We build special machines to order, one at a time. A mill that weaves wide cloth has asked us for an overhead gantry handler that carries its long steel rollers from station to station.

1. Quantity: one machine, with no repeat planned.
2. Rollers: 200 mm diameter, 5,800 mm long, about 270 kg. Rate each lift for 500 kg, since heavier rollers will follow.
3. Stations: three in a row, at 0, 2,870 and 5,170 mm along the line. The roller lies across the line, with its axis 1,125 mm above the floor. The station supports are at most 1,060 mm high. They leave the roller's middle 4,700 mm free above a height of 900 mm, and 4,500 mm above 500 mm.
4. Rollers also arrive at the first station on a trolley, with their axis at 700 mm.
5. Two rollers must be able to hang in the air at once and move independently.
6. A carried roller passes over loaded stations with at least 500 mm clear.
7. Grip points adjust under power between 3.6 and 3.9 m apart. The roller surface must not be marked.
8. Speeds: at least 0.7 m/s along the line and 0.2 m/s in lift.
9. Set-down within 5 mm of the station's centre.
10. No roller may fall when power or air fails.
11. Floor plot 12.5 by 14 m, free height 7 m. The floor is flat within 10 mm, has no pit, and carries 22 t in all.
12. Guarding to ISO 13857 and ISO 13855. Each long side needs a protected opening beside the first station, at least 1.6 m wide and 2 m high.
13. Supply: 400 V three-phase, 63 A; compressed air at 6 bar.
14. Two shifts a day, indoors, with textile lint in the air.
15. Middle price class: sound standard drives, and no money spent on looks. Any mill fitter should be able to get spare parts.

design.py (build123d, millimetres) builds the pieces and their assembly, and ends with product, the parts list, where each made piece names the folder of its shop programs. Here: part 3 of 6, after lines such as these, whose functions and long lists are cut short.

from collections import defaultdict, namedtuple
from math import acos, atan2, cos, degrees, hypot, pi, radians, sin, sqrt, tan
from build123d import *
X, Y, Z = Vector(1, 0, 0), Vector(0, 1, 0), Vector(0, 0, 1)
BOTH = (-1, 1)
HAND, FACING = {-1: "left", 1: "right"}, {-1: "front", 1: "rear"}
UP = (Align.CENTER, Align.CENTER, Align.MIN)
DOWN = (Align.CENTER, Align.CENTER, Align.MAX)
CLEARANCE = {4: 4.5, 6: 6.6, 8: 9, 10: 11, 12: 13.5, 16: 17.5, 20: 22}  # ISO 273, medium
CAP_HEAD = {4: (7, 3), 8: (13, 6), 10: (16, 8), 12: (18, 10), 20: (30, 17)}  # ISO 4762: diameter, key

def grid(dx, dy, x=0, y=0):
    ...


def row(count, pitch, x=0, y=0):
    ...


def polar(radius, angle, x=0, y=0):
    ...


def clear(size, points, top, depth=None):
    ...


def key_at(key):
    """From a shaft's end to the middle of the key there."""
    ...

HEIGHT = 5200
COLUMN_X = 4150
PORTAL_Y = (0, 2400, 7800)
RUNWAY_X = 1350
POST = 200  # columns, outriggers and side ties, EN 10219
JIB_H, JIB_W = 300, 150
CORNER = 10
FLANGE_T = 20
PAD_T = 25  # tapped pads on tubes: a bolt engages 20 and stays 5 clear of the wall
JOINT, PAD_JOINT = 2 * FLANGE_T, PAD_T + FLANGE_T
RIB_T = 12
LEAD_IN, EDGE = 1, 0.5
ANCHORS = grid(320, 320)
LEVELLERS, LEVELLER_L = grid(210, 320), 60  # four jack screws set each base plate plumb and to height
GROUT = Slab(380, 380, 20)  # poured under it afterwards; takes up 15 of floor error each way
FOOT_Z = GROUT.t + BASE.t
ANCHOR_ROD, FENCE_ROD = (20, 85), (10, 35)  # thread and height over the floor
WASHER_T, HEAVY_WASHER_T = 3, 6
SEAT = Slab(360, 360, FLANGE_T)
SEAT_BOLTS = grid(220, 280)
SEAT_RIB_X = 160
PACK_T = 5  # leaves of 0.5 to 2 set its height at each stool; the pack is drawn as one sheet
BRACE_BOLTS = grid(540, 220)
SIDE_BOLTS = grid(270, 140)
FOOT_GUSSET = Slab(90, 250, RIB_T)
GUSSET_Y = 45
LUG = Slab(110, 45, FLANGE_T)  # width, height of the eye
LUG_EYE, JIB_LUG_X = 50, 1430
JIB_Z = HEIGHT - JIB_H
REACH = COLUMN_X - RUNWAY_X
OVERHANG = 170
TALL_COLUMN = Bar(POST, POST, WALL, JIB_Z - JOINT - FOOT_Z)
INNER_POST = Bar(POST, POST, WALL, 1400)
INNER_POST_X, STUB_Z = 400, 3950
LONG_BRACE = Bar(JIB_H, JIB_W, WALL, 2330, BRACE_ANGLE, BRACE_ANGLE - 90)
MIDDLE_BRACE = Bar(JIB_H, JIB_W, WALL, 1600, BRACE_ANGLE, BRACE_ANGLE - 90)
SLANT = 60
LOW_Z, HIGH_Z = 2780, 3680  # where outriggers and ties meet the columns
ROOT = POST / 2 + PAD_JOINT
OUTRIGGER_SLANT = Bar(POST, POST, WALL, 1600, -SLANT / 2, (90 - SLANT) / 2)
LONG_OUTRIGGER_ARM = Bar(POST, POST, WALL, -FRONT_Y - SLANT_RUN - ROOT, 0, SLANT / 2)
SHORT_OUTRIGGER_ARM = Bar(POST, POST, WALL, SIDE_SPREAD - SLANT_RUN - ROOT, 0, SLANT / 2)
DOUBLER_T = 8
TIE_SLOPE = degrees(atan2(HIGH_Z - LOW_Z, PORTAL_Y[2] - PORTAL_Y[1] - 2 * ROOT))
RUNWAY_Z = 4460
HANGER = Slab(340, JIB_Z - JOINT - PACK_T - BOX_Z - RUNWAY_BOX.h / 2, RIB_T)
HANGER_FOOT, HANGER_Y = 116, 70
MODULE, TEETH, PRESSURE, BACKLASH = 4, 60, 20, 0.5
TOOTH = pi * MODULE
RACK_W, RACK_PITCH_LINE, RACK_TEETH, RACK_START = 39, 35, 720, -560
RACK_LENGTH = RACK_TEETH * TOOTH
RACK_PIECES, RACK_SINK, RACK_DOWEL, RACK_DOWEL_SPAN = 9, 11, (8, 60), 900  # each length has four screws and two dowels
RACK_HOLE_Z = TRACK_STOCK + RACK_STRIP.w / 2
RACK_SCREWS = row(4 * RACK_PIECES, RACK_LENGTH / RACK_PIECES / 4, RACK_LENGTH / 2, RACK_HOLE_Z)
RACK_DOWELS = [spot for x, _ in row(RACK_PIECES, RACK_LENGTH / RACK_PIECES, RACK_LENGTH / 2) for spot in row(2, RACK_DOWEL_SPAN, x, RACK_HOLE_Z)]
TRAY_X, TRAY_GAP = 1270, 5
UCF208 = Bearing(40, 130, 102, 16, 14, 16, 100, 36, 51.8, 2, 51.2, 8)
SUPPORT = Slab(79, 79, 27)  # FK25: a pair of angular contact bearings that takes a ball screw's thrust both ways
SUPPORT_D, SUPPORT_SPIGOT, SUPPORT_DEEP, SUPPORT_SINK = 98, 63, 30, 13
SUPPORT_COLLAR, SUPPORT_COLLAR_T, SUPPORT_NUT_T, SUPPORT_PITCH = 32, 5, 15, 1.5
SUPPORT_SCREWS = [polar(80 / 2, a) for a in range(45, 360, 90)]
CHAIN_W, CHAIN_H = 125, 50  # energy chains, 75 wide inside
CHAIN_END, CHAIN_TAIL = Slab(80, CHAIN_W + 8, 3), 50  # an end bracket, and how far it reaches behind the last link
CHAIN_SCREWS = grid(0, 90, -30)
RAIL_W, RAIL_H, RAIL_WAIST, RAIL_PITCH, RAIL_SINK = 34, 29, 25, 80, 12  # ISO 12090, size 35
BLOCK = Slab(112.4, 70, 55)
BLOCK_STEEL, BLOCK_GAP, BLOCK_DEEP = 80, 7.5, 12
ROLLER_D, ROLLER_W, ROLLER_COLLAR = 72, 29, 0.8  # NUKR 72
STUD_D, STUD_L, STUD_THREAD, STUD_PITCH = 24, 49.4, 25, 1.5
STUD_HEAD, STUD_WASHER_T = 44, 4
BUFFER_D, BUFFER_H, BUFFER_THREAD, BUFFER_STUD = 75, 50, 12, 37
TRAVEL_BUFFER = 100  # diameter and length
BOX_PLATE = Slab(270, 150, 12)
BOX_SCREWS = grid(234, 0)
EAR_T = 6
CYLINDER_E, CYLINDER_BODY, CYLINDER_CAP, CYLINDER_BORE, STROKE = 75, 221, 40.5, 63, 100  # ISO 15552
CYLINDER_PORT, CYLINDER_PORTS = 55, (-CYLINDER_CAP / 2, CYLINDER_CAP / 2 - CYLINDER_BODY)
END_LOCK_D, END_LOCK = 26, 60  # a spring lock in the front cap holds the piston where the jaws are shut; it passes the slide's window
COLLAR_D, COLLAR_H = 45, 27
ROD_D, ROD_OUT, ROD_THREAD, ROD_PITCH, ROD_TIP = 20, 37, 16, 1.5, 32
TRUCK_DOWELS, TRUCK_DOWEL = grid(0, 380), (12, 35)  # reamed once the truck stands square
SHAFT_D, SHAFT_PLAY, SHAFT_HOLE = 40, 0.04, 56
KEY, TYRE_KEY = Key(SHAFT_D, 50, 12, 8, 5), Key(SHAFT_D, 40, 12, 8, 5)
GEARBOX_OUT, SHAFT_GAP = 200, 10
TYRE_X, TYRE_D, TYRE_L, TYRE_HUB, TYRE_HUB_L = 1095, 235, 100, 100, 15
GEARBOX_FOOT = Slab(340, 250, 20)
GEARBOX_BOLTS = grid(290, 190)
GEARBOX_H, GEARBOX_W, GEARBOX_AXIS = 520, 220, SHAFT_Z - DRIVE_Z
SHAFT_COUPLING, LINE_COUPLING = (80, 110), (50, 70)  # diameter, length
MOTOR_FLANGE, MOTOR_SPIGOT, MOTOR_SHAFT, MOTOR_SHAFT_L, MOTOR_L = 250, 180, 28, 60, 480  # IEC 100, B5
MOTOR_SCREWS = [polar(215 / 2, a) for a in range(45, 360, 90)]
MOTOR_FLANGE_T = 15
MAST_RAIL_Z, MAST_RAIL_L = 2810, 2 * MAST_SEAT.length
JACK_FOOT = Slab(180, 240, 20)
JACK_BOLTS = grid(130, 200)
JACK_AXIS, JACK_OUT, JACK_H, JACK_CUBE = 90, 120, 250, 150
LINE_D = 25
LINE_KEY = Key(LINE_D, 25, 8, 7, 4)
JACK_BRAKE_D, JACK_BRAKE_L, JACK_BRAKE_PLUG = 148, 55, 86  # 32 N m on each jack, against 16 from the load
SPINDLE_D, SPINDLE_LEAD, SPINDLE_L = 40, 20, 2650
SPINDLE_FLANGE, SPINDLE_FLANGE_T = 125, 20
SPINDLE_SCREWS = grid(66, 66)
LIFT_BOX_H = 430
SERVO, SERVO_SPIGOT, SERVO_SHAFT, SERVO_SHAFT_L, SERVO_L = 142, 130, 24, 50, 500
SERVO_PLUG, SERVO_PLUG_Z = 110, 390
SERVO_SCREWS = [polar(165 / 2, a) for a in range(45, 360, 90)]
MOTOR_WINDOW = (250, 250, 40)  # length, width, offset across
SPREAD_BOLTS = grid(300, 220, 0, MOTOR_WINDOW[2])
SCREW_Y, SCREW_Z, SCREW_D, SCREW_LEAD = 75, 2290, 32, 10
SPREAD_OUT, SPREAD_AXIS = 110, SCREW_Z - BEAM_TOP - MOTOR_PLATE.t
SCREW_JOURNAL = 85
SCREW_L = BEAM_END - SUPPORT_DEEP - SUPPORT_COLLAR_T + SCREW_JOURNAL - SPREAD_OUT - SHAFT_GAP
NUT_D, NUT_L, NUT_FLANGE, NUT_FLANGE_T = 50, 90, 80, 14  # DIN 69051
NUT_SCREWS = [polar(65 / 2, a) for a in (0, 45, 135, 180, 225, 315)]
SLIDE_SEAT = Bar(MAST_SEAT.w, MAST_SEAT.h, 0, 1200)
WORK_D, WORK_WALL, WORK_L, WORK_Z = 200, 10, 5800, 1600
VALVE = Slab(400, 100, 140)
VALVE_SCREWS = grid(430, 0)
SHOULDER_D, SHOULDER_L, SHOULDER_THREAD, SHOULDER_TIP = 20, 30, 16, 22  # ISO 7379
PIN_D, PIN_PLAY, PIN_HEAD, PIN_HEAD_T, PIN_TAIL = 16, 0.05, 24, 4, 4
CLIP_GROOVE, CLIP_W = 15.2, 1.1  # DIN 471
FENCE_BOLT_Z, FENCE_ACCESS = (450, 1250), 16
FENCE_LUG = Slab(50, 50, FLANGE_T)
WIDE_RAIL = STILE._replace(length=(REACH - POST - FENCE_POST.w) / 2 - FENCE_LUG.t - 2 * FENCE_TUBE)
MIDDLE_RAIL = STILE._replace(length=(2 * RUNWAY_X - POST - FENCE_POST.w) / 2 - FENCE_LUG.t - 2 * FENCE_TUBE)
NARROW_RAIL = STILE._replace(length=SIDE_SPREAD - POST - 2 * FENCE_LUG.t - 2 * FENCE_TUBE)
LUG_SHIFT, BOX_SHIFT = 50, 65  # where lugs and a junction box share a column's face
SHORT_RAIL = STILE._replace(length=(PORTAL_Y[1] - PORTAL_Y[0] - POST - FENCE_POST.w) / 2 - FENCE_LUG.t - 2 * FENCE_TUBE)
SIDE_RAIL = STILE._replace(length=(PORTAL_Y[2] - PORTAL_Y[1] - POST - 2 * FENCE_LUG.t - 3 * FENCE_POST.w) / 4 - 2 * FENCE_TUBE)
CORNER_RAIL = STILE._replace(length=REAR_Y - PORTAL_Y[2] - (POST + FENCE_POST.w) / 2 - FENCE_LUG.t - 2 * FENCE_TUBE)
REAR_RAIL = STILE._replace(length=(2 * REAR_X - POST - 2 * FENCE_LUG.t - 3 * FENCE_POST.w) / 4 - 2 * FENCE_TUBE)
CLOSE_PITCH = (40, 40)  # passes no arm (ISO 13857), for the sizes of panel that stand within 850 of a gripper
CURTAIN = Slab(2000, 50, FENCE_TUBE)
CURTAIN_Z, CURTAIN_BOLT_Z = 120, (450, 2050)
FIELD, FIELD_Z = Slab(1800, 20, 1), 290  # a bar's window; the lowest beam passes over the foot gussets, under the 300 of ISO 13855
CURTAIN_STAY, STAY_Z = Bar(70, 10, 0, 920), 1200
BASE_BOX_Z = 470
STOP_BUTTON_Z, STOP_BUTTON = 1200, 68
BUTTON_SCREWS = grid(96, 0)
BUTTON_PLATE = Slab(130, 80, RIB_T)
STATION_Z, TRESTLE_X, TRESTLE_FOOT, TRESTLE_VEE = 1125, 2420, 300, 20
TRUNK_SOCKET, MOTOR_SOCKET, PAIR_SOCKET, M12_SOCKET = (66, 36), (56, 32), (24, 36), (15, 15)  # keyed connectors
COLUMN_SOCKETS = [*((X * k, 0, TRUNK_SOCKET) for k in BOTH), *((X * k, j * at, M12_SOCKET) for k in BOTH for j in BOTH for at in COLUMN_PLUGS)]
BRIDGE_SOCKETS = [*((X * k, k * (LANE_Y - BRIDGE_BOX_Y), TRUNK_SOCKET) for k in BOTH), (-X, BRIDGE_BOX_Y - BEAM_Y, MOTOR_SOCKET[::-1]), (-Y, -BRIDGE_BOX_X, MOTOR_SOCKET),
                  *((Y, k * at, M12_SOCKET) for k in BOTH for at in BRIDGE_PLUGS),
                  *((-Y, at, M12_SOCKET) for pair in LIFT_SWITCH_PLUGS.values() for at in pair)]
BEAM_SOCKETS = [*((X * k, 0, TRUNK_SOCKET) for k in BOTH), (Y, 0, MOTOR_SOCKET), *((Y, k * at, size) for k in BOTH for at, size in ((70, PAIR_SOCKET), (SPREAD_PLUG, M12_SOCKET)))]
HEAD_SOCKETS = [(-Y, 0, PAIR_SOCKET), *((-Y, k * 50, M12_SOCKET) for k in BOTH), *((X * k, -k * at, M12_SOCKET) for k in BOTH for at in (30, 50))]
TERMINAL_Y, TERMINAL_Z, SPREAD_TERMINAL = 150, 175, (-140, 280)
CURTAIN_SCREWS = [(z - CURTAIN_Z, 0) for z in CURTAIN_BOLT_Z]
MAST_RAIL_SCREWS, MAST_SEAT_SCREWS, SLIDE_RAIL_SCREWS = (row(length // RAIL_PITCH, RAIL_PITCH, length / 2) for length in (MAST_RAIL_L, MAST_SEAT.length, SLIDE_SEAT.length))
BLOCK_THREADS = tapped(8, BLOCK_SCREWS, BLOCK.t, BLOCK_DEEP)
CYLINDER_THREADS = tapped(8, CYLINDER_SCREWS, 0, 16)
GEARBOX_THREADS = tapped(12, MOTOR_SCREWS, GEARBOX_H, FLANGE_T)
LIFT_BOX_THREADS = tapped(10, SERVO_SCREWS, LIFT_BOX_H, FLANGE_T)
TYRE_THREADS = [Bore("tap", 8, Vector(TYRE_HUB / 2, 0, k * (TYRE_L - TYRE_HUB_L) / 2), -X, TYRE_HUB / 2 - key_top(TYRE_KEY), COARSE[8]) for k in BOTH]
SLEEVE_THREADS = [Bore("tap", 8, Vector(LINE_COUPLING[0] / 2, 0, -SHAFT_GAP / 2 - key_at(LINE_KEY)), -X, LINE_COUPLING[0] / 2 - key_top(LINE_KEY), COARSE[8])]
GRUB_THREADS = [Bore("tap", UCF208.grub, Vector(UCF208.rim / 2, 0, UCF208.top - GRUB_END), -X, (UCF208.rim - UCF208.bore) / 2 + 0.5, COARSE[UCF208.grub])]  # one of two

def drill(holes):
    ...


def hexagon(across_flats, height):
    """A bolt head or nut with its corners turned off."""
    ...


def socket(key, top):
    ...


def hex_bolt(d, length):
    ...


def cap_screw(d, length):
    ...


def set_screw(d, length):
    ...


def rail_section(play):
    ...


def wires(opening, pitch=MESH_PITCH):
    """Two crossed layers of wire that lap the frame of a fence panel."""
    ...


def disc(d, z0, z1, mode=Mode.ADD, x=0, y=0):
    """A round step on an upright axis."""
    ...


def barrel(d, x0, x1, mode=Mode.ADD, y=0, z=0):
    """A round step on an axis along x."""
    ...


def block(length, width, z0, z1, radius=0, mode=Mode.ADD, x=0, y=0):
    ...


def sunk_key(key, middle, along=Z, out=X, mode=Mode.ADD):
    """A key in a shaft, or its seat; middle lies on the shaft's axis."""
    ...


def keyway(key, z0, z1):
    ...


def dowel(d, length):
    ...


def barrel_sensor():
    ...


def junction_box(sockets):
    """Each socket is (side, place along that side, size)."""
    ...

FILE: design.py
# ---------------------------------------------------------------- bought units
def make_rack():  # nine butted lengths drawn as one
    with BuildPart() as part:
        flank = tan(radians(PRESSURE))
        root, tip = RACK_PITCH_LINE - 1.25 * MODULE, RACK_PITCH_LINE + MODULE
        tooth = [(TOOTH / 2 + side * (TOOTH / 4 + (RACK_PITCH_LINE - z) * flank), z) for side, z in ((-1, root), (-1, tip), (1, tip), (1, root))]
        teeth = [(RACK_LENGTH - k * TOOTH - x, z) for k in range(RACK_TEETH) for x, z in tooth]
        block(RACK_LENGTH, RACK_W, 0, 2 * RACK_HOLE_Z, x=RACK_LENGTH / 2)
        with Locations(Plane.XZ.offset(RACK_W / 2)), Locations(*RACK_SCREWS):
            CounterBoreHole(CLEARANCE[10] / 2, CAP_HEAD[10][0] / 2 + 1, RACK_SINK, RACK_W)
        with Locations(Plane.XZ), Locations(*RACK_DOWELS):
            Hole(RACK_DOWEL[0] / 2, RACK_W)
        side = Face(Wire.make_polygon([(0, root), (0, 2 * RACK_HOLE_Z), (RACK_LENGTH, 2 * RACK_HOLE_Z), (RACK_LENGTH, root), *teeth]))
        extrude(Plane.XZ.offset(RACK_W / 2) * side, amount=RACK_W, dir=Y)
    return part.part


def make_mast_rail():
    with BuildPart() as part:
        extrude(rail_section(0), amount=MAST_RAIL_L)
        with Locations(*[(x, y, RAIL_H) for x, y in MAST_RAIL_SCREWS]):
            CounterBoreHole(CLEARANCE[8] / 2, 7, RAIL_SINK, RAIL_H)
    return part.part


def make_slide_rail():
    with BuildPart() as part:
        extrude(rail_section(0), amount=SLIDE_SEAT.length)
        with Locations(*[(x, y, RAIL_H) for x, y in SLIDE_RAIL_SCREWS]):
            CounterBoreHole(CLEARANCE[8] / 2, 7, RAIL_SINK, RAIL_H)
    return part.part


def make_guide_block():
    with BuildPart() as part:
        block(BLOCK_STEEL, BLOCK.w, BLOCK_GAP, BLOCK.t)
        block(BLOCK.l, BLOCK.w - 2, BLOCK_GAP, BLOCK.t - 2.5)  # end caps with wipers
        extrude(rail_section(0.05), amount=BLOCK.l / 2, both=True, mode=Mode.SUBTRACT)
        drill(BLOCK_THREADS)
    return part.part


def make_track_roller_stud():
    with BuildPart() as part:
        disc(STUD_D, -STUD_L, STUD_THREAD - STUD_L)
        chamfer(part.edges().sort_by(Axis.Z)[0], LEAD_IN)
        disc(STUD_D - 0.02, STUD_THREAD - STUD_L, 0)
        disc(STUD_HEAD, 0, 4)
        disc(STUD_HEAD - 6, 4, ROLLER_W - 2.4)
        disc(STUD_HEAD, ROLLER_W - 2.4, ROLLER_W + 2 * ROLLER_COLLAR)
        extrude(socket(14, ROLLER_W + 2 * ROLLER_COLLAR), amount=-8, mode=Mode.SUBTRACT)
    return part.part


def make_track_roller_ring():
    with BuildPart() as part:
        disc(ROLLER_D, ROLLER_COLLAR, ROLLER_COLLAR + ROLLER_W)
        chamfer(part.edges().filter_by(GeomType.CIRCLE), LEAD_IN)
        disc(STUD_HEAD + 0.2, 0, 4.05, Mode.SUBTRACT)
        disc(STUD_HEAD - 5.94, 0, ROLLER_W, Mode.SUBTRACT)
        disc(STUD_HEAD + 0.2, ROLLER_W - 2.45, ROLLER_W + 2, Mode.SUBTRACT)
    return part.part


def make_shaft_bearing_housing():
    with BuildPart() as part:
        block(UCF208.side, UCF208.side, 0, UCF208.flange, (UCF208.side - UCF208.bolts) / 2)
        with Locations((0, 0, UCF208.flange)):
            Cone(UCF208.hub_d / 2, 0.46 * UCF208.hub_d, UCF208.hub - UCF208.flange, align=UP)
        Hole(UCF208.rim / 2 + 0.03)
        disc(UCF208.rim + 6.2, UCF208.flange - 4.05, UCF208.flange + 4.05, Mode.SUBTRACT)  # the ball race
        with Locations(*grid(UCF208.bolts, UCF208.bolts)):
            Hole(UCF208.hole / 2)
    return part.part


def make_shaft_bearing_ring():
    with BuildPart() as part:
        disc(UCF208.rim, UCF208.start, UCF208.top)
        disc(UCF208.rim + 6, UCF208.flange - 4, UCF208.flange + 4)
        Hole(UCF208.bore / 2)
        drill(GRUB_THREADS)
    return part.part


def make_screw_bearing_housing():
    with BuildPart() as part:
        with BuildSketch():
            Rectangle(SUPPORT.l, SUPPORT.w)
            Circle(SUPPORT_D / 2, mode=Mode.INTERSECT)
        extrude(amount=SUPPORT.t)
        disc(SUPPORT_SPIGOT, -SUPPORT_DEEP, 0)
        chamfer(part.edges().sort_by(Axis.Z)[0], LEAD_IN)
        Hole(SUPPORT_COLLAR / 2 + 0.03)
        disc(46.2, -15.05, 15.05, Mode.SUBTRACT)  # the ball races
        with Locations(*[(x, y, SUPPORT.t) for x, y in SUPPORT_SCREWS]):
            CounterBoreHole(CLEARANCE[8] / 2, 7.5, SUPPORT_SINK, SUPPORT.t)
    return part.part


def make_screw_bearing_ring():  # two inner rings and their collars drawn as one
    with BuildPart() as part:
        disc(SUPPORT_COLLAR, -SUPPORT_DEEP - SUPPORT_COLLAR_T, SUPPORT.t + SUPPORT_COLLAR_T)
        disc(46, -15, 15)
        Hole(LINE_D / 2)
    return part.part

def make_travel_gearbox():
    with BuildPart() as part:
        block(GEARBOX_FOOT.l, GEARBOX_FOOT.w, 0, GEARBOX_FOOT.t, CORNER)
        with BuildSketch(Plane.YZ) as outline:
            half = GEARBOX_FOOT.w / 2
            Polygon((-half, 0), (half, 0), (half, 350), (half - 30, 440), (30 - half, 440), (-half, 350), align=None)
            fillet(outline.vertices().filter_by(lambda corner: corner.Y > 1), 25)
        extrude(amount=GEARBOX_W / 2, both=True)
        barrel(190, -GEARBOX_W / 2 - 12, GEARBOX_W / 2 + 12, z=GEARBOX_AXIS)  # bearing covers
        barrel(80, -GEARBOX_W / 2 - 22, GEARBOX_W / 2 + 22, z=GEARBOX_AXIS)  # lip seals
        disc(180, 440, GEARBOX_H)
        disc(MOTOR_FLANGE, GEARBOX_H - FLANGE_T, GEARBOX_H)
        disc(MOTOR_SPIGOT, GEARBOX_H - 5, GEARBOX_H, Mode.SUBTRACT)
        disc(50.06, GEARBOX_AXIS, GEARBOX_H, Mode.SUBTRACT)
        disc(70.2, 379.95, 420.05, Mode.SUBTRACT)
        barrel(SHAFT_D + 0.06, -GEARBOX_OUT, GEARBOX_OUT, Mode.SUBTRACT, z=GEARBOX_AXIS)
        barrel(172, -25.05, 25.05, Mode.SUBTRACT, z=GEARBOX_AXIS)  # room of the output wheel
        drill(clear(16, GEARBOX_BOLTS, GEARBOX_FOOT.t) + GEARBOX_THREADS)
    return part.part


def make_travel_gearbox_output():
    with BuildPart() as part:
        barrel(SHAFT_D, -GEARBOX_OUT, GEARBOX_OUT, z=GEARBOX_AXIS)
        chamfer(part.edges().filter_by(GeomType.CIRCLE), LEAD_IN)
        barrel(170, -25, 25, z=GEARBOX_AXIS)
    return part.part


def make_travel_gearbox_input():
    with BuildPart() as part:
        disc(50, GEARBOX_AXIS + 70, GEARBOX_H - 8)
        barrel(170.6, -30, 30, Mode.SUBTRACT, z=GEARBOX_AXIS)  # in mesh with the output wheel
        disc(70, 380, 420)
        disc(MOTOR_SHAFT, GEARBOX_H - MOTOR_SHAFT_L - 2, GEARBOX_H, Mode.SUBTRACT)
        block(8, 8, GEARBOX_H - MOTOR_SHAFT_L - 2, GEARBOX_H, mode=Mode.SUBTRACT, x=MOTOR_SHAFT / 2 - 0.7)
    return part.part


def make_travel_motor():
    with BuildPart() as part:
        disc(MOTOR_SPIGOT - 0.04, -4, 0)
        disc(MOTOR_FLANGE, 0, MOTOR_FLANGE_T)
        disc(164, 0, 280)
        with BuildSketch(Plane.XY.offset(50)):  # cooling fins
            with PolarLocations(86, 24):
                Rectangle(16, 6)
        extrude(amount=220)
        disc(190, 280, 390)  # brake and fan cowl
        disc(150, 390, MOTOR_L)  # encoder hood
        fillet(part.edges().sort_by(Axis.Z)[-1], 15)
        block(110, 80, TERMINAL_Z - 65, TERMINAL_Z + 65, 8, y=TERMINAL_Y - 40)  # terminal box
        disc(MOTOR_SHAFT + 0.06, -4, 60, Mode.SUBTRACT)
        disc(91, 59.95, 240.05, Mode.SUBTRACT)
        drill(clear(12, MOTOR_SCREWS, MOTOR_FLANGE_T))
    return part.part


def make_travel_motor_rotor():
    with BuildPart() as part:
        disc(MOTOR_SHAFT, -MOTOR_SHAFT_L, 60)
        chamfer(part.edges().sort_by(Axis.Z)[0], LEAD_IN)
        block(7, 8, 5 - MOTOR_SHAFT_L, -10, x=MOTOR_SHAFT / 2 - 0.5)  # key
        disc(90, 60, 240)
    return part.part


def make_lift_gearbox():
    with BuildPart() as part:
        block(JACK_FOOT.l, JACK_FOOT.w, 0, JACK_FOOT.t, CORNER)
        block(JACK_CUBE, JACK_CUBE, 0, 2 * JACK_AXIS, CORNER)
        barrel(110, -JACK_CUBE / 2 - 8, JACK_CUBE / 2 + 8, z=JACK_AXIS)
        disc(135, 0, LIFT_BOX_H - FLANGE_T)  # motor lantern
        block(SERVO, SERVO, LIFT_BOX_H - FLANGE_T, LIFT_BOX_H, CORNER)
        disc(SERVO_SPIGOT, LIFT_BOX_H - 5, LIFT_BOX_H, Mode.SUBTRACT)
        disc(45.06, JACK_AXIS, LIFT_BOX_H, Mode.SUBTRACT)
        disc(60.2, 199.95, 240.05, Mode.SUBTRACT)
        barrel(LINE_D + 0.06, -JACK_OUT, JACK_OUT, Mode.SUBTRACT, z=JACK_AXIS)
        barrel(112, -25.05, 25.05, Mode.SUBTRACT, z=JACK_AXIS)
        drill(clear(12, JACK_BOLTS, JACK_FOOT.t) + LIFT_BOX_THREADS)
    return part.part


def make_lift_gearbox_output():
    with BuildPart() as part:
        barrel(LINE_D, -JACK_OUT, JACK_OUT, z=JACK_AXIS)
        chamfer(part.edges().filter_by(GeomType.CIRCLE), LEAD_IN)
        barrel(110, -25, 25, z=JACK_AXIS)
        for k in BOTH:
            sunk_key(LINE_KEY, Vector(k * (JACK_OUT - key_at(LINE_KEY)), 0, JACK_AXIS), X, Z)
    return part.part


def make_lift_gearbox_input():
    with BuildPart() as part:
        disc(45, JACK_AXIS + 40, LIFT_BOX_H - 8)
        barrel(110.6, -30, 30, Mode.SUBTRACT, z=JACK_AXIS)  # in mesh with the output wheel
        disc(60, 200, 240)
        disc(SERVO_SHAFT, LIFT_BOX_H - SERVO_SHAFT_L - 2, LIFT_BOX_H, Mode.SUBTRACT)
        block(8, 8, LIFT_BOX_H - SERVO_SHAFT_L - 2, LIFT_BOX_H, mode=Mode.SUBTRACT, x=SERVO_SHAFT / 2 - 0.7)
    return part.part


def make_lift_motor():
    with BuildPart() as part:
        disc(SERVO_SPIGOT - 0.04, -3.5, 0)
        block(SERVO, SERVO, 0, MOTOR_FLANGE_T, CORNER)
        with BuildSketch() as outline:
            Rectangle(SERVO, SERVO)
            chamfer(outline.vertices(), 42)
        extrude(amount=420)
        disc(120, 420, SERVO_L)  # brake and encoder
        fillet(part.edges().sort_by(Axis.Z)[-1], 8)
        with Locations(Plane.XZ), Locations(*grid(32, 0, 0, SERVO_PLUG_Z)):
            Cylinder(13, SERVO_PLUG, align=DOWN)  # M23 sockets for power and feedback
        disc(SERVO_SHAFT + 0.06, -4, 50, Mode.SUBTRACT)
        disc(71, 49.95, 300.05, Mode.SUBTRACT)
        drill(clear(10, SERVO_SCREWS, MOTOR_FLANGE_T))
    return part.part


def make_lift_motor_rotor():
    with BuildPart() as part:
        disc(SERVO_SHAFT, -SERVO_SHAFT_L, 50)
        chamfer(part.edges().sort_by(Axis.Z)[0], LEAD_IN)
        block(7, 8, 5 - SERVO_SHAFT_L, -10, x=SERVO_SHAFT / 2 - 0.5)  # key
        disc(70, 50, 300)
    return part.part


def make_screw_jack():
    with BuildPart() as part:
        block(JACK_FOOT.l, JACK_FOOT.w, 0, JACK_FOOT.t, CORNER)
        block(JACK_CUBE, JACK_CUBE, 0, 2 * JACK_AXIS, CORNER)
        barrel(110, 0, JACK_CUBE / 2 + 8, z=JACK_AXIS)
        disc(110, 0, JACK_H)  # housing of the turning ball nut
        chamfer(part.edges().sort_by(Axis.Z)[-1], 8)
        barrel(JACK_BRAKE_D, -JACK_CUBE / 2 - JACK_BRAKE_L, -JACK_CUBE / 2 + CORNER, z=JACK_AXIS)  # spring brake on the free shaft end
        disc(M12_SOCKET[0], JACK_AXIS, JACK_AXIS + JACK_BRAKE_PLUG, x=-(JACK_CUBE + JACK_BRAKE_L) / 2)
        disc(SPINDLE_D + 0.1, 0, JACK_H, Mode.SUBTRACT)
        barrel(LINE_D + 0.06, 0, JACK_OUT, Mode.SUBTRACT, z=JACK_AXIS)
        barrel(56, 39.95, 60.05, Mode.SUBTRACT, z=JACK_AXIS)
        drill(clear(12, JACK_BOLTS, JACK_FOOT.t))
    return part.part


def make_jack_input():
    with BuildPart() as part:
        barrel(LINE_D, SPINDLE_D / 2 + 1, JACK_OUT, z=JACK_AXIS)
        chamfer(part.edges().filter_by(GeomType.CIRCLE), LEAD_IN)
        barrel(55, 40, 60, z=JACK_AXIS)
        sunk_key(LINE_KEY, Vector(JACK_OUT - key_at(LINE_KEY), 0, JACK_AXIS), X, Z)
    return part.part


def make_jack_spindle():
    with BuildPart() as part:
        disc(SPINDLE_D, 0, SPINDLE_L)
        chamfer(part.edges().sort_by(Axis.Z)[-1], 2)
        disc(SPINDLE_FLANGE, 0, SPINDLE_FLANGE_T)
        drill(clear(12, SPINDLE_SCREWS, SPINDLE_FLANGE_T))
    return part.part


def make_left_screw_jack():  # the same outside, with a left-hand nut and screw
    with BuildPart() as part:
        add(make_screw_jack())
    return part.part


def make_left_jack_input():
    with BuildPart() as part:
        add(make_jack_input())
    return part.part


def make_left_jack_spindle():
    with BuildPart() as part:
        add(make_jack_spindle())
    return part.part


def make_tyre_coupling():  # two steel hubs and their rubber tyre drawn as one
    with BuildPart() as part:
        Cylinder(TYRE_D / 2, TYRE_L - 2 * TYRE_HUB_L)
        fillet(part.edges().filter_by(GeomType.CIRCLE), 30)
        Cylinder(TYRE_HUB / 2, TYRE_L)  # bored and keyed hubs, whose set screws are reached from above
        Hole(SHAFT_D / 2)
        keyway(TYRE_KEY, -TYRE_L / 2, TYRE_L / 2)
        drill(TYRE_THREADS)
    return part.part


def make_shaft_coupling():
    with BuildPart() as part:
        outside, length = SHAFT_COUPLING
        Cylinder(outside / 2, length)
        Hole(SHAFT_D / 2)
        chamfer(part.edges().filter_by(GeomType.CIRCLE), LEAD_IN)
        Box(outside, 2, length, align=(Align.MIN, Align.CENTER, Align.CENTER), mode=Mode.SUBTRACT)  # the slit
        with Locations(Plane.XZ.offset(outside / 5)), Locations(*[(0.37 * outside, z) for z, _ in row(4, length / 4)]):
            Cylinder(outside / 11, outside, align=UP, mode=Mode.SUBTRACT)
            Cylinder(outside / 13, outside / 10, align=UP)  # heads of the clamping screws
    return part.part


def make_line_coupling():
    with BuildPart() as part:
        outside, length = LINE_COUPLING
        Cylinder(outside / 2, length)
        Hole(LINE_D / 2)
        chamfer(part.edges().filter_by(GeomType.CIRCLE), LEAD_IN)
        keyway(LINE_KEY, -length / 2, length / 2)
        Box(outside, 2, length, align=(Align.MAX, Align.CENTER, Align.CENTER), mode=Mode.SUBTRACT)  # the slit
        with Locations(Plane.XZ.offset(outside / 5)), Locations(*[(-0.37 * outside, z) for z, _ in row(4, length / 4)]):
            Cylinder(outside / 11, outside, align=UP, mode=Mode.SUBTRACT)
            Cylinder(outside / 13, outside / 10, align=UP)  # heads of the clamping screws
    return part.part


def make_sleeve_coupling():  # fast on the gear motor; the ball screw floats in it, so no thrust reaches the gear
    with BuildPart() as part:
        outside, length = LINE_COUPLING
        Cylinder(outside / 2, length)
        Hole(LINE_D / 2)
        chamfer(part.edges().filter_by(GeomType.CIRCLE), LEAD_IN)
        keyway(LINE_KEY, -length / 2, length / 2)
        drill(SLEEVE_THREADS)
    return part.part


def make_spread_gear_motor():
    with BuildPart() as part:
        block(340, 270, 0, MOTOR_FLANGE_T, 2 * CORNER, y=MOTOR_WINDOW[2])
        block(120, 200, SPREAD_AXIS - 75, 0, 15, y=MOTOR_WINDOW[2] + 10)  # worm gearbox
        barrel(130, -68, 68, y=SCREW_Y, z=SPREAD_AXIS)
        disc(120, 0, 130)
        disc(200, 130, 160)
        disc(160, 160, 370)
        with BuildSketch(Plane.XY.offset(180)):  # cooling fins
            with PolarLocations(85, 24):
                Rectangle(16, 6)
        extrude(amount=180)
        disc(175, 370, 530)  # brake, fan and encoder cowl
        fillet(part.edges().sort_by(Axis.Z)[-1], 20)
        block(70, 110, SPREAD_TERMINAL[1] - 60, SPREAD_TERMINAL[1] + 60, 8, x=SPREAD_TERMINAL[0] + 35)  # terminal box
        barrel(LINE_D + 0.06, -SPREAD_OUT, SPREAD_OUT, Mode.SUBTRACT, SCREW_Y, SPREAD_AXIS)
        barrel(112, -15.05, 15.05, Mode.SUBTRACT, SCREW_Y, SPREAD_AXIS)
        drill(clear(12, SPREAD_BOLTS, MOTOR_FLANGE_T))
    return part.part


def make_spread_output():
    with BuildPart() as part:
        barrel(LINE_D, -SPREAD_OUT, SPREAD_OUT, y=SCREW_Y, z=SPREAD_AXIS)
        chamfer(part.edges().filter_by(GeomType.CIRCLE), LEAD_IN)
        barrel(110, -15, 15, y=SCREW_Y, z=SPREAD_AXIS)
        for k in BOTH:
            sunk_key(LINE_KEY, Vector(k * (SPREAD_OUT - key_at(LINE_KEY)), SCREW_Y, SPREAD_AXIS), X, Y)
    return part.part


def make_right_ball_screw():
    with BuildPart() as part:
        disc(LINE_D, 0, SCREW_L)
        chamfer(part.edges().filter_by(GeomType.CIRCLE), LEAD_IN)
        disc(SCREW_D, SCREW_JOURNAL, SCREW_L - SCREW_JOURNAL)
        sunk_key(LINE_KEY, Z * key_at(LINE_KEY))
    return part.part


def make_right_ball_nut():
    with BuildPart() as part:
        disc(NUT_D, 0, NUT_L - NUT_FLANGE_T)
        chamfer(part.edges().sort_by(Axis.Z)[-1], LEAD_IN)
        disc(NUT_FLANGE, -NUT_FLANGE_T, 0)
        Hole(SCREW_D / 2 + 0.05)
        drill(clear(8, NUT_SCREWS, 0, NUT_FLANGE_T))
    return part.part


def make_left_ball_screw():
    with BuildPart() as part:
        disc(LINE_D, 0, SCREW_L)
        chamfer(part.edges().filter_by(GeomType.CIRCLE), LEAD_IN)
        disc(SCREW_D, SCREW_JOURNAL, SCREW_L - SCREW_JOURNAL)
        sunk_key(LINE_KEY, Z * key_at(LINE_KEY))
    return part.part


def make_left_ball_nut():
    with BuildPart() as part:
        disc(NUT_D, 0, NUT_L - NUT_FLANGE_T)
        chamfer(part.edges().sort_by(Axis.Z)[-1], LEAD_IN)
        disc(NUT_FLANGE, -NUT_FLANGE_T, 0)
        Hole(SCREW_D / 2 + 0.05)
        drill(clear(8, NUT_SCREWS, 0, NUT_FLANGE_T))
    return part.part


def make_air_cylinder():
    with BuildPart() as part:
        block(CYLINDER_E, CYLINDER_E, -CYLINDER_CAP, 0, 7.5)
        block(CYLINDER_E - 3, CYLINDER_E - 3, -CYLINDER_BODY, 0, 9)
        block(CYLINDER_E, CYLINDER_E, -CYLINDER_BODY, CYLINDER_CAP - CYLINDER_BODY, 7.5)
        disc(COLLAR_D, -CYLINDER_BODY - 4, COLLAR_H)
        disc(CYLINDER_BORE, CYLINDER_CAP - CYLINDER_BODY, -CYLINDER_CAP, Mode.SUBTRACT)
        disc(ROD_D + 0.1, -CYLINDER_CAP, COLLAR_H, Mode.SUBTRACT)
        for z in CYLINDER_PORTS:
            barrel(18, CYLINDER_E / 2 - 2, CYLINDER_PORT, z=z)  # G3/8 fittings with check valves
        with Locations(Plane((0, CYLINDER_E / 2 - 2, CYLINDER_PORTS[0]), z_dir=Y)):
            Cylinder(END_LOCK_D / 2, END_LOCK - CYLINDER_E / 2 + 2, align=UP)  # housing of the spring lock
        drill(CYLINDER_THREADS)
    return part.part


def make_cylinder_rod():
    with BuildPart() as part:
        disc(ROD_THREAD, ROD_OUT, ROD_OUT + ROD_TIP)
        chamfer(part.edges().sort_by(Axis.Z)[-1], LEAD_IN)
        disc(ROD_D, CYLINDER_CAP - CYLINDER_BODY, ROD_OUT)
        disc(CYLINDER_BORE - 0.2, CYLINDER_CAP - CYLINDER_BODY, -CYLINDER_CAP - STROKE)
    return part.part


def make_valve_terminal():
    with BuildPart() as part:
        block(VALVE.l + 60, VALVE.w, 0, EAR_T, CORNER)
        block(VALVE.l, VALVE.w, 0, VALVE.t - 40, 5)
        with Locations((0, 0, VALVE.t - 40)), Locations(*row(6, 62)):
            Box(56, VALVE.w - 10, 40, align=UP)
        drill(clear(8, VALVE_SCREWS, EAR_T))
    return part.part


def make_column_junction_box():
    with BuildPart() as part:
        add(junction_box(COLUMN_SOCKETS))
    return part.part


def make_bridge_junction_box():
    with BuildPart() as part:
        add(junction_box(BRIDGE_SOCKETS))
    return part.part


def make_beam_junction_box():
    with BuildPart() as part:
        add(junction_box(BEAM_SOCKETS))
    return part.part


def make_head_junction_box():
    with BuildPart() as part:
        add(junction_box(HEAD_SOCKETS))
    return part.part


def make_stop_button():
    with BuildPart() as part:
        block(BUTTON_PLATE.l - 10, 30, 0, EAR_T, 5)
        block(STOP_BUTTON, STOP_BUTTON, 0, 54, 6)
        disc(24, 54, 74)
        disc(40, 74, 88)
        fillet(part.edges().sort_by(Axis.Z)[-1], 6)
        drill(clear(8, BUTTON_SCREWS, EAR_T))
    return part.part


def make_reset_switch():
    with BuildPart() as part:
        block(BUTTON_PLATE.l - 10, 30, 0, EAR_T, 5)
        block(STOP_BUTTON, STOP_BUTTON, 0, 54, 6)
        disc(30, 54, 68)
        block(22, 3, 68, 92, 1)  # its key
        drill(clear(8, BUTTON_SCREWS, EAR_T))
    return part.part


def make_light_curtain():  # its two clamping brackets are drawn as holes
    with BuildPart() as part:
        block(CURTAIN.l, CURTAIN.w, 0, CURTAIN.t, 4, x=CURTAIN.l / 2)
        with Locations((FIELD_Z - CURTAIN_Z, CURTAIN.w / 2, CURTAIN.t / 2)):
            Box(FIELD.l, FIELD.t, FIELD.w, align=(Align.MIN, Align.MAX, Align.CENTER), mode=Mode.SUBTRACT)
        drill(clear(8, CURTAIN_SCREWS, CURTAIN.t))
    return part.part


def make_limit_switch():
    with BuildPart() as part:
        add(barrel_sensor())
    return part.part


def make_roller_sensor():
    with BuildPart() as part:
        add(barrel_sensor())
    return part.part


def make_range_finder():
    with BuildPart() as part:
        add(barrel_sensor())
    return part.part


def make_buffer():  # rubber on a steel plate, drawn as one hard piece
    with BuildPart() as part:
        disc(BUFFER_D, 0, BUFFER_H)
        fillet(part.edges().sort_by(Axis.Z)[-1], 6)
        disc(BUFFER_THREAD, -BUFFER_STUD, 0)
    return part.part


def make_travel_buffer():  # polyurethane on a steel plate, drawn as one hard piece
    with BuildPart() as part:
        disc(TRAVEL_BUFFER, 0, TRAVEL_BUFFER)
        fillet(part.edges().sort_by(Axis.Z)[-1], 10)
        disc(BUFFER_THREAD, -BUFFER_STUD, 0)
    return part.part


def make_chain_bracket():
    with BuildPart() as part:
        nose = CHAIN_END.l - CHAIN_TAIL
        with BuildSketch(Plane.XZ) as cheek:
            Rectangle(2 * nose - 20, CHAIN_END.t + CHAIN_H, align=(Align.CENTER, Align.MIN))
            fillet(cheek.vertices().group_by(Axis.Y)[-1], 15)
        extrude(amount=CHAIN_END.w / 2, both=True)
        block(CHAIN_END.l, CHAIN_W + 1, 0, 2 * CHAIN_H, mode=Mode.SUBTRACT)  # the last link is pinned between the cheeks
        block(CHAIN_END.l, CHAIN_END.w, 0, CHAIN_END.t, 5, x=nose - CHAIN_END.l / 2)
        with Locations(*[(5 - CHAIN_TAIL, y) for y, _ in row(5, 15)]):
            Box(6, 8, 12, align=UP)  # comb for the cable ties
        drill(clear(8, CHAIN_SCREWS, CHAIN_END.t))
    return part.part


def make_wide_fence_mesh():
    with BuildPart() as part:
        wires(WIDE_RAIL.length)
    return part.part


def make_middle_fence_mesh():
    with BuildPart() as part:
        wires(MIDDLE_RAIL.length)
    return part.part


def make_narrow_fence_mesh():
    with BuildPart() as part:
        wires(NARROW_RAIL.length)
    return part.part


def make_short_fence_mesh():
    with BuildPart() as part:
        wires(SHORT_RAIL.length, CLOSE_PITCH)
    return part.part


def make_side_fence_mesh():
    with BuildPart() as part:
        wires(SIDE_RAIL.length)
    return part.part


def make_corner_fence_mesh():
    with BuildPart() as part:
        wires(CORNER_RAIL.length, CLOSE_PITCH)
    return part.part


def make_rear_fence_mesh():
    with BuildPart() as part:
        wires(REAR_RAIL.length, CLOSE_PITCH)
    return part.part


def make_work_roller():
    with BuildPart() as part:
        barrel(WORK_D, -WORK_L / 2, WORK_L / 2)
        barrel(WORK_D - 2 * WORK_WALL, -WORK_L / 2, WORK_L / 2, Mode.SUBTRACT)
    return part.part


def make_trestle():
    with BuildPart() as part:
        vee = STATION_Z - WORK_D / 2 / cos(radians(TRESTLE_VEE))
        with BuildSketch(Plane.YZ):
            Polygon((-110, vee - 60), (110, vee - 60), (110, vee + 110 * tan(radians(TRESTLE_VEE))), (0, vee), (-110, vee + 110 * tan(radians(TRESTLE_VEE))), align=None)
        extrude(amount=30, both=True)
        block(140, 640, vee - 100, vee - 60)
        for y in (-300, 270):
            with BuildSketch(Plane.XZ.offset(y)):
                Trapezoid(2 * TRESTLE_FOOT, vee - 100, degrees(atan2(vee - 100, TRESTLE_FOOT - 60)), align=(Align.CENTER, Align.MIN))
                Trapezoid(2 * TRESTLE_FOOT - 70, vee - 100, degrees(atan2(vee - 100, TRESTLE_FOOT - 60)), align=(Align.CENTER, Align.MIN), mode=Mode.SUBTRACT)
                with Locations((0, 150)):
                    Rectangle(2 * TRESTLE_FOOT - 110, 30)
            extrude(amount=30)
    return part.part


# ---------------------------------------------------------------- fasteners
def make_anchor_rod():  # the 250 in the concrete are left off
    with BuildPart() as part:
        d, height = ANCHOR_ROD
        disc(d, 0, height)
        chamfer(part.edges().sort_by(Axis.Z)[-1], LEAD_IN)
    return part.part


def make_fence_anchor_rod():  # the 64 in the concrete are left off
    with BuildPart() as part:
        d, height = FENCE_ROD
        disc(d, 0, height)
        chamfer(part.edges().sort_by(Axis.Z)[-1], LEAD_IN)
    return part.part


def make_grout_bed():
    with BuildPart() as part:
        block(GROUT.l, GROUT.w, 0, GROUT.t, CORNER)
        with Locations(*ANCHORS, *LEVELLERS):
            Hole(ANCHOR_ROD[0] / 2)
    return part.part


def make_levelling_screw():
    with BuildPart() as part:
        add(cap_screw(20, LEVELLER_L))
    return part.part


def make_washer_m20():
    with BuildPart() as part:
        disc(37, 0, WASHER_T)
        Hole(10.5)
    return part.part


def make_washer_m16():
    with BuildPart() as part:
        disc(30, 0, WASHER_T)
        Hole(8.5)
    return part.part


def make_washer_m24():
    with BuildPart() as part:
        disc(44, 0, STUD_WASHER_T)
        Hole(12.5)
    return part.part


def make_heavy_washer():
    with BuildPart() as part:
        disc(45, 0, HEAVY_WASHER_T)
        Hole(8.5)
    return part.part


def make_rod_nut():
    with BuildPart() as part:
        add(hexagon(24, 8))
        Hole(ROD_THREAD / 2)
    return part.part


def make_bearing_nut():
    with BuildPart() as part:
        add(hexagon(35, SUPPORT_NUT_T))
        Hole(LINE_D / 2)
    return part.part


def make_nut_m12():
    with BuildPart() as part:
        add(hexagon(18, 10.8))
        Hole(6)
    return part.part


def make_nut_m20():
    with BuildPart() as part:
        add(hexagon(30, 18))
        Hole(10)
    return part.part


def make_nut_m10():
    with BuildPart() as part:
        add(hexagon(16, 8.4))
        Hole(5)
    return part.part


def make_nut_m8():
    with BuildPart() as part:
        add(hexagon(13, 6.8))
        Hole(4)
    return part.part


def make_pivot_screw():
    with BuildPart() as part:
        disc(SHOULDER_THREAD, -SHOULDER_TIP, 0)
        chamfer(part.edges().sort_by(Axis.Z)[0], LEAD_IN)
        disc(SHOULDER_D - PIN_PLAY, 0, SHOULDER_L)
        disc(30, SHOULDER_L, SHOULDER_L + 14)
        extrude(socket(10, SHOULDER_L + 14), amount=-9, mode=Mode.SUBTRACT)
    return part.part


def make_pinion_key():
    with BuildPart() as part:
        with BuildSketch():
            SlotOverall(KEY.l, KEY.w)
        extrude(amount=KEY.t)
    return part.part


def make_tyre_key():
    with BuildPart() as part:
        with BuildSketch():
            SlotOverall(TYRE_KEY.l, TYRE_KEY.w)
        extrude(amount=TYRE_KEY.t)
    return part.part


def make_line_key():
    with BuildPart() as part:
        with BuildSketch():
            SlotOverall(LINE_KEY.l, LINE_KEY.w)
        extrude(amount=LINE_KEY.t)
    return part.part


def make_rack_dowel():
    with BuildPart() as part:
        add(dowel(*RACK_DOWEL))
    return part.part


def make_truck_dowel():
    with BuildPart() as part:
        add(dowel(*TRUCK_DOWEL))
    return part.part


def make_circlip():
    with BuildPart() as part:
        with BuildSketch():
            with Locations((0, 0.4)):
                Circle(CLIP_GROOVE / 2 + 1.8)
            with Locations(*grid(7, 0, 0, -8.7)):
                Circle(2.2)
                Circle(0.85, mode=Mode.SUBTRACT)
            Circle(CLIP_GROOVE / 2, mode=Mode.SUBTRACT)
            Rectangle(3.3, PIN_D, align=(Align.CENTER, Align.MAX), mode=Mode.SUBTRACT)
        extrude(amount=1)
    return part.part


def make_roller_nut():
    with BuildPart() as part:
        add(hexagon(36, 12))
        Hole(STUD_D / 2)
    return part.part


def make_bolt_m14x30():
    with BuildPart() as part:
        add(hex_bolt(14, 30))
    return part.part


def make_bolt_m16x40():
    with BuildPart() as part:
        add(hex_bolt(16, 40))
    return part.part


def make_bolt_m16x50():
    with BuildPart() as part:
        add(hex_bolt(16, 50))
    return part.part


def make_screw_m8x16():
    with BuildPart() as part:
        add(cap_screw(8, 16))
    return part.part


def make_screw_m8x25():
    with BuildPart() as part:
        add(cap_screw(8, 25))
    return part.part


def make_screw_m8x30():
    with BuildPart() as part:
        add(cap_screw(8, 30))
    return part.part


def make_screw_m8x50():
    with BuildPart() as part:
        add(cap_screw(8, 50))
    return part.part


def make_screw_m10x30():
    with BuildPart() as part:
        add(cap_screw(10, 30))
    return part.part


def make_screw_m10x45():
    with BuildPart() as part:
        add(cap_screw(10, 45))
    return part.part


def make_screw_m12x30():
    with BuildPart() as part:
        add(cap_screw(12, 30))
    return part.part


def make_screw_m12x35():
    with BuildPart() as part:
        add(cap_screw(12, 35))
    return part.part


def make_screw_m12x55():
    with BuildPart() as part:
        add(cap_screw(12, 55))
    return part.part


def make_set_screw_m8x6():
    with BuildPart() as part:
        add(set_screw(8, 6))
    return part.part


def make_set_screw_m8x16():
    with BuildPart() as part:
        add(set_screw(8, 16))
    return part.part


# ================================================================ where each copy goes, what holds it, and in which order
# Frame bolts are class 8.8. Screws and nuts on the bridges and grippers go in with threadlocker, which is not listed as a join
PLACES, BODIES = defaultdict(list), defaultdict(list, frame=[])
JOINS, JOINTS, COUPLES, LOOPS, STOPS, DRIVES, TOOLS, CARRIES, CABLES, MOUNTED, FEET = ([] for _ in range(11))


def at(origin, x=X, z=Z):
    return Location(Plane(origin, x_dir=x, z_dir=z))


def standing(origin, x, y, thickness):
    """Place of a plate whose middle plane runs through origin."""
    return at(Vector(origin) - x.cross(y) * thickness / 2, x, x.cross(y))


def lying(origin, along, across):
    """Place of a bar that starts at origin."""
    return at(origin, along, along.cross(across))


def rising(angle):
    return X * cos(radians(angle)) + Z * sin(radians(angle))


class Group:
    """A weldment or subassembly, built in a frame of its own."""

    def __init__(self, name, frame=Location(), body="frame"):
        self.name, self.frame, self.body, self.steps = name, frame, body, []

    def sub(self, name, body=None, shift=Location()):
        return Group(f"{self.name} {name}", self.frame * shift, body or self.body)

    def point(self, *spot):
        return [round(v, 4) for v in (self.frame * Pos(*spot)).position]

    def way(self, direction):
        return [round(v, 6) for v in (self.frame * Pos(direction)).position - self.frame.position]

    def copy(self, piece, place, body=None):
        PLACES[piece].append(self.frame * place)
        name = f"{piece}-{len(PLACES[piece])}"
        BODIES[body or self.body].append(name)
        return name

    def step(self, names, *moves, **words):
        step = {"put": names, **words}
        if len(moves) == 1:
            step.update({"from": self.way(moves[0].normalized()), "travel": round(moves[0].length, 3)})
        elif moves:
            step["path"] = [self.way(move) for move in moves]
        self.steps.append(step)
        return names

    def put(self, piece, place, *moves, body=None, **joins):
        name, = self.step([self.copy(piece, place, body)], *moves)
        JOINS.extend([name, other, how] for how, others in joins.items() for other in others)
        return name

    def several(self, piece, places, *moves, **joins):
        names = self.step([self.copy(piece, place) for place in places], *moves)
        JOINS.extend([name, other, how] for name in names for how, others in joins.items() for other in others)
        return names

    def unit(self, parts, place, *moves, **words):
        """The fixed and the moving parts of a bought unit, each with its body."""
        return self.step([self.copy(piece, place, body) for piece, body in parts.items()], *moves, **words)

    def screws(self, piece, place, points, z, travel=60):
        return self.several(piece, [place * Pos(x, y, z) for x, y in points], Plane(place).z_dir * travel)

    def bolts(self, place, points, z):
        """On washers, where a tube's wall lies behind the tapped plate: 17 engage, and the tip stays 3 clear."""
        self.screws("Washer M16", place, points, z)
        self.screws("Bolt M16x40", place, points, z + WASHER_T)

    def slot_bolts(self, place, points, z):
        """On heavy washers, over a slot or a wide hole."""
        self.screws("Heavy washer", place, points, z)
        self.screws("Bolt M16x50", place, points, z + HEAVY_WASHER_T)

    def fit(self, group, *moves):
        self.steps.append({"group": group.name, "steps": group.steps})
        self.step(["@" + group.name], *moves)

    def joint(self, name, kind, on, moves, spot, axis, **words):
        JOINTS.append({"name": name, "type": kind, "on": on, "moves": moves, "at": self.point(spot), "axis": self.way(axis), **words})


SITE = Group("site")


def on_site(name, frame):
    """Steps that are done in the cell itself, in a portal's or a bridge's own frame."""
    view = Group(name, frame)
    view.steps = SITE.steps
    return view


# ---------------------------------------------------------------- frame
CLEAR = 400  # a move that takes a small piece clear of its weldment
FACES = (X, Y, -X, -Y)


def on_post(out, z, off=0):
    return at(out * (POST / 2 + off) + Z * z, Z, out)


def weld_on(group, tube, piece, out, *heights, shift=Vector()):
    group.several(piece, [Pos(shift) * on_post(out, z) for z in heights], out * CLEAR, weld=[tube])


def gussets(group, piece, z, up, weld, paired=FACES):
    for out in FACES:
        offsets = (-GUSSET_Y, GUSSET_Y) if out in paired else (0,)
        group.several(piece, [standing(out * POST / 2 + Z.cross(out) * y + Z * z, out, up, RIB_T) for y in offsets], out * CLEAR, weld=weld)


def footed(group, piece, place, paired=FACES):
    base = group.put("Base plate", Pos(0, 0, GROUT.t))
    tube = group.put(piece, place, Z * CLEAR, weld=[base])
    gussets(group, "Foot gusset", FOOT_Z, Z, [tube, base], paired)
    return tube


def capped(group, tube, z):
    cap = group.put("Cap plate", Pos(0, 0, z), Z * CLEAR, weld=[tube])
    gussets(group, "Head gusset", z, -Z, [tube, cap])


def column(site, piece, bar, paired=FACES):
    group = site.sub("column")
    tube = footed(group, piece, lying(Z * FOOT_Z, Z, X), paired)
    capped(group, tube, FOOT_Z + bar.length)
    return group, tube


def stand_up(site, group, *moves):
    """Sets a weldment on its jack screws, and anchors it through its base plate."""
    MOUNTED.extend(group.screws("Levelling screw", Location(), LEVELLERS, LEVELLER_L, FOOT_GUSSET.w))
    site.fit(group, *moves)
    foot = on_site(group.name, group.frame)
    MOUNTED.extend(foot.screws("Anchor rod", Location(), ANCHORS, 0, FOOT_GUSSET.w))
    foot.screws("Washer M20", Location(), ANCHORS, FOOT_Z, FOOT_GUSSET.w)
    foot.screws("Nut M20", Location(), ANCHORS, FOOT_Z + WASHER_T, FOOT_GUSSET.w)
    FEET.append(foot)


def beam_seat(group, tube, place, plate="Seat plate", rib="Jib rib"):
    """A ribbed plate under a beam, which is bolted down on a column or takes a stool."""
    seat = group.put(plate, place * Pos(0, 0, -SEAT.t), -Z * CLEAR, weld=[tube])
    for side in BOTH:
        group.several(rib, [place * standing((k * SEAT_RIB_X, side * JIB_W / 2, 0), Y * side, Z, RIB_T) for k in BOTH], Y * side * CLEAR, weld=[tube, seat])


def brace_pad(group, tube, x, z):
    pad = group.put("Brace pad", Pos(x, 0, z - PAD_T), -Z * CLEAR, weld=[tube])
    for side in BOTH:
        group.several("Brace rib", [standing((x + k * SEAT_RIB_X, side * JIB_W / 2, z), Y * side, Z, RIB_T) for k in BOTH], Y * side * CLEAR, weld=[tube, pad])


def stool(group, tube, place):
    webs = group.several("Stool web", [place * standing(Y * side * HANGER_Y, X, Z, HANGER.t) for side in BOTH], Z * CLEAR, weld=[tube])
    group.put("Cap plate", place * Pos(0, 0, HANGER.w), Z * CLEAR, weld=webs)


def pack(place):
    """Slides the shims in over a stool and bolts the joint; place is the underside of the beam above."""
    SITE.put("Shim pack", place * Pos(0, 0, -SEAT.t - PACK_T), Plane(place).y_dir * CLEAR)
    SITE.slot_bolts(place, SEAT_BOLTS, 0)


def brace_ends(bar, under, post=0):
    """Height of a brace's lower end on its post, and the place of its upper end along the beam."""
    run, rise = polar(bar.length, bar.start)
    return under - PAD_JOINT - rise, post + ROOT + run


def brace(site, piece, bar, under, post=0):
    z, x = brace_ends(bar, under, post)
    lower, upper = Pos(post, 0, 0) * on_post(X, z, PAD_T), at((x, 0, under - PAD_T), X, -Z)
    group = site.sub("brace")
    tube = group.put(piece, lying((post + ROOT, 0, z), rising(bar.start), rising(bar.start + 90)))
    group.put("Brace flange", lower, -X * CLEAR, weld=[tube])
    group.put("Brace flange", upper, Z * CLEAR, weld=[tube])
    site.fit(group, -Y * CLEAR)
    for side in BOTH:
        site.several("Bolt M16x40", [lower * Pos(*spot, FLANGE_T) for spot in BRACE_BOLTS if spot[1] * side > 0], X * 60, Plane(lower).y_dir * side * CLEAR)
    site.screws("Bolt M16x40", upper, BRACE_BOLTS, FLANGE_T)


def outrigger(site, fenced, curtain=None, button=None):
    """A cranked leg along +x of the site's frame; the other words are the faces of its leg that take panels, a light curtain and a stop button."""
    front = curtain is not None
    (arm_name, arm), (leg_name, z) = (("Long", LONG_OUTRIGGER_ARM), ("Short", LOW_Z)) if front else (("Short", SHORT_OUTRIGGER_ARM), ("Long", HIGH_Z))
    knee = Vector(ROOT + arm.length, 0, z)
    shin = knee + rising(-SLANT) * OUTRIGGER_SLANT.length
    group, back = site.sub("weldment", shift=Pos(shin.X, 0, 0)), Pos(-shin.X, 0, 0)
    leg = footed(group, f"{leg_name} outrigger leg", back * lying(shin, -Z, X), fenced + [curtain] * front)
    slant = group.put("Outrigger slant", back * lying(knee, rising(-SLANT), rising(90 - SLANT)), Z * CLEAR, weld=[leg])
    top = group.put(f"{arm_name} outrigger arm", back * lying((ROOT, 0, z), X, Z), -X * CLEAR, weld=[slant])
    group.put("Side flange", back * on_post(X, z, PAD_T), -X * CLEAR, weld=[top])
    for side in BOTH:
        for piece, corner, other in (("Knee doubler", knee, top), ("Shin doubler", shin, leg)):
            group.put(piece, back * standing(corner + Y * side * (POST + DOUBLER_T) / 2, X, Z, DOUBLER_T), Y * side * CLEAR, weld=[slant, other])
    for out in fenced:
        weld_on(group, leg, "Fence lug", out, *FENCE_BOLT_Z)
    if front:
        edge = curtain * (POST + CURTAIN_STAY.w) / 2 + X * (FENCE_LUG.w + CURTAIN_STAY.h) / 2
        stay = group.put("Curtain stay", lying(edge + Z * STAY_Z, Z, curtain), curtain * CLEAR, weld=[leg, slant])
        for height, holder in zip(CURTAIN_BOLT_Z, (leg, stay)):
            weld_on(group, holder, "Fence lug", curtain, height)
        weld_on(group, leg, "Button plate", button, STOP_BUTTON_Z)
    stand_up(site, group, X * CLEAR)
    site.screws("Bolt M16x40", on_post(X, z, PAD_T), SIDE_BOLTS, FLANGE_T)
    if front:
        boxed(site, "Stop button", Pos(shin.X, 0, 0) * on_post(button, STOP_BUTTON_Z, BUTTON_PLATE.t), BUTTON_SCREWS)

def half_portal(side, number):
    """Column, jib and brace; the frame's +x points at the runway."""
    site = on_site(f"{HAND[side]} portal {number + 1}", at((side * COLUMN_X, PORTAL_Y[number], 0), -X * side))
    front = Y * side
    piece, bar, post = ("Middle brace", MIDDLE_BRACE, INNER_POST_X) if number == 1 else ("Long brace", LONG_BRACE, 0)
    brace_z, brace_x = brace_ends(bar, JIB_Z, post)

    shared = {0: -X if side > 0 else None, 2: -front}.get(number)  # the face on which a junction box stands beside lugs
    aside = {0: -front * (side > 0), 2: -X}.get(number)
    box_face = front if (side, number) == (-1, 0) else shared
    group, tube = column(site, "Tall column", TALL_COLUMN, [out for out in FACES if shared is None or out != shared])
    pads = [[(front, LOW_Z), (-front, LOW_Z)], [(front, LOW_Z), (-front, HIGH_Z), (-X, HIGH_Z), (X, STUB_Z)], [(front, LOW_Z), (-X, HIGH_Z)]][number]
    for out, z in pads:
        weld_on(group, tube, "Side pad", out, z)
    if not post:
        weld_on(group, tube, "Brace pad", X, brace_z)
    if box_face is not None:
        weld_on(group, tube, "Box plate", box_face, BASE_BOX_Z, shift=aside * BOX_SHIFT)
    for out in ([-front], [front, -X], [-X])[number]:
        weld_on(group, tube, "Fence lug", out, *FENCE_BOLT_Z)
    if number == 0:
        weld_on(group, tube, "Fence lug", -X, *CURTAIN_BOLT_Z, shift=-aside * LUG_SHIFT)
    if number == 2:
        weld_on(group, tube, "Fence lug", shared, *FENCE_BOLT_Z, shift=-aside * LUG_SHIFT)
        weld_on(group, tube, "Button plate", X, STOP_BUTTON_Z)
    stand_up(site, group, Z * HEIGHT)
    if box_face is not None:
        boxed(site, "Column junction box", Pos(aside * BOX_SHIFT) * on_post(box_face, BASE_BOX_Z, BOX_PLATE.t), BOX_SCREWS)
    if number == 2:
        boxed(site, "Stop button", on_post(X, STOP_BUTTON_Z, BUTTON_PLATE.t), BUTTON_SCREWS)

    if post:
        group = site.sub("inner post", shift=Pos(post, 0, 0))
        low = JIB_Z - JOINT - INNER_POST.length
        tube = group.put("Inner post", lying(Z * low, Z, X))
        capped(group, tube, JIB_Z - JOINT)
        group.put("Post cap", at(Z * low, X, -Z), -Z * CLEAR, weld=[tube])
        weld_on(group, tube, "Brace pad", X, brace_z)
        stub = group.put("Post stub", lying((-POST / 2, 0, STUB_Z), -X, Z), -X * CLEAR, weld=[tube])
        group.put("Side flange", Pos(-post, 0, 0) * on_post(X, STUB_Z, PAD_T), -X * CLEAR, weld=[stub])
        site.fit(group, X * CLEAR)
        site.screws("Bolt M16x40", on_post(X, STUB_Z, PAD_T), SIDE_BOLTS, FLANGE_T)

    group = site.sub("jib")
    tube = group.put("Jib", lying((-OVERHANG, 0, HEIGHT - JIB_H / 2), X, Z))
    for x, out in ((-OVERHANG, -X), (REACH + OVERHANG, X)):
        group.put("Jib cap", at((x, 0, HEIGHT - JIB_H / 2), Z, out), out * CLEAR, weld=[tube])
    for x in sorted({0, post, REACH}):
        beam_seat(group, tube, Pos(x, 0, JIB_Z), "Slotted seat" if x == REACH else "Seat plate")
    group.put("Brace pad", Pos(brace_x, 0, JIB_Z - PAD_T), -Z * CLEAR, weld=[tube])
    if number == 1:
        group.put("Lifting lug", standing((COLUMN_X - JIB_LUG_X, 0, HEIGHT), X, Z, LUG.t), Z * CLEAR, weld=[tube])
    if number or side > 0:
        group.put("Tray pad", at((COLUMN_X - TRAY_X, 0, HEIGHT), Y), Z * CLEAR, weld=[tube])
    site.fit(group, Z * CLEAR)
    for x in sorted({0, post}):
        site.screws("Bolt M16x40", Pos(x, 0, JIB_Z), SEAT_BOLTS, 0)
    brace(site, piece, bar, JIB_Z, post)

    if number:
        outrigger(on_site(f"{site.name} outrigger", site.frame * Rot(0, 0, 180)), [-X, front if number == 1 else -front])
    else:
        outrigger(on_site(f"{site.name} outrigger", site.frame * at((0, 0, 0), front)), [-Y * side], Y * side, X * side)


def boxed(group, piece, place, points, thickness=EAR_T, screw="Screw M8x16"):
    group.put(piece, place, Plane(place).z_dir * 100)
    group.screws(screw, place, points, thickness, thickness + 20)


def side_tie(side, piece, number, z0, z1):
    site = on_site(f"{HAND[side]} tie {number + 1}", at((side * COLUMN_X, PORTAL_Y[number], 0), Y))
    span, slope = PORTAL_Y[number + 1] - PORTAL_Y[number], -TIE_SLOPE if z0 != z1 else 0
    ends = on_post(X, z0, PAD_T), Pos(span, 0, 0) * on_post(-X, z1, PAD_T)
    group = site.sub("weldment")
    tube = group.put(piece, lying((ROOT, 0, z0), rising(slope), rising(slope + 90)))
    for place in ends:
        group.put("Side flange", place, -Plane(place).z_dir * CLEAR, weld=[tube])
    site.fit(group, -Y * side * CLEAR)
    for place in ends:
        site.screws("Bolt M16x40", place, SIDE_BOLTS, FLANGE_T)


def splice(side, y, out):
    """Place of a plate at a runway's end, its face toward out."""
    return at((side * RUNWAY_X, y, RUNWAY_Z), Z.cross(out), out)


def buffer_on(group, piece, place, thickness, *moves):
    """A buffer screwed into a plate, with its lock nut behind."""
    out = Plane(place).z_dir
    name = group.put(piece, place, out * 100)
    group.put("Nut M12", place * at(-Z * thickness, X, -Z), -out * 25, *moves)
    return name
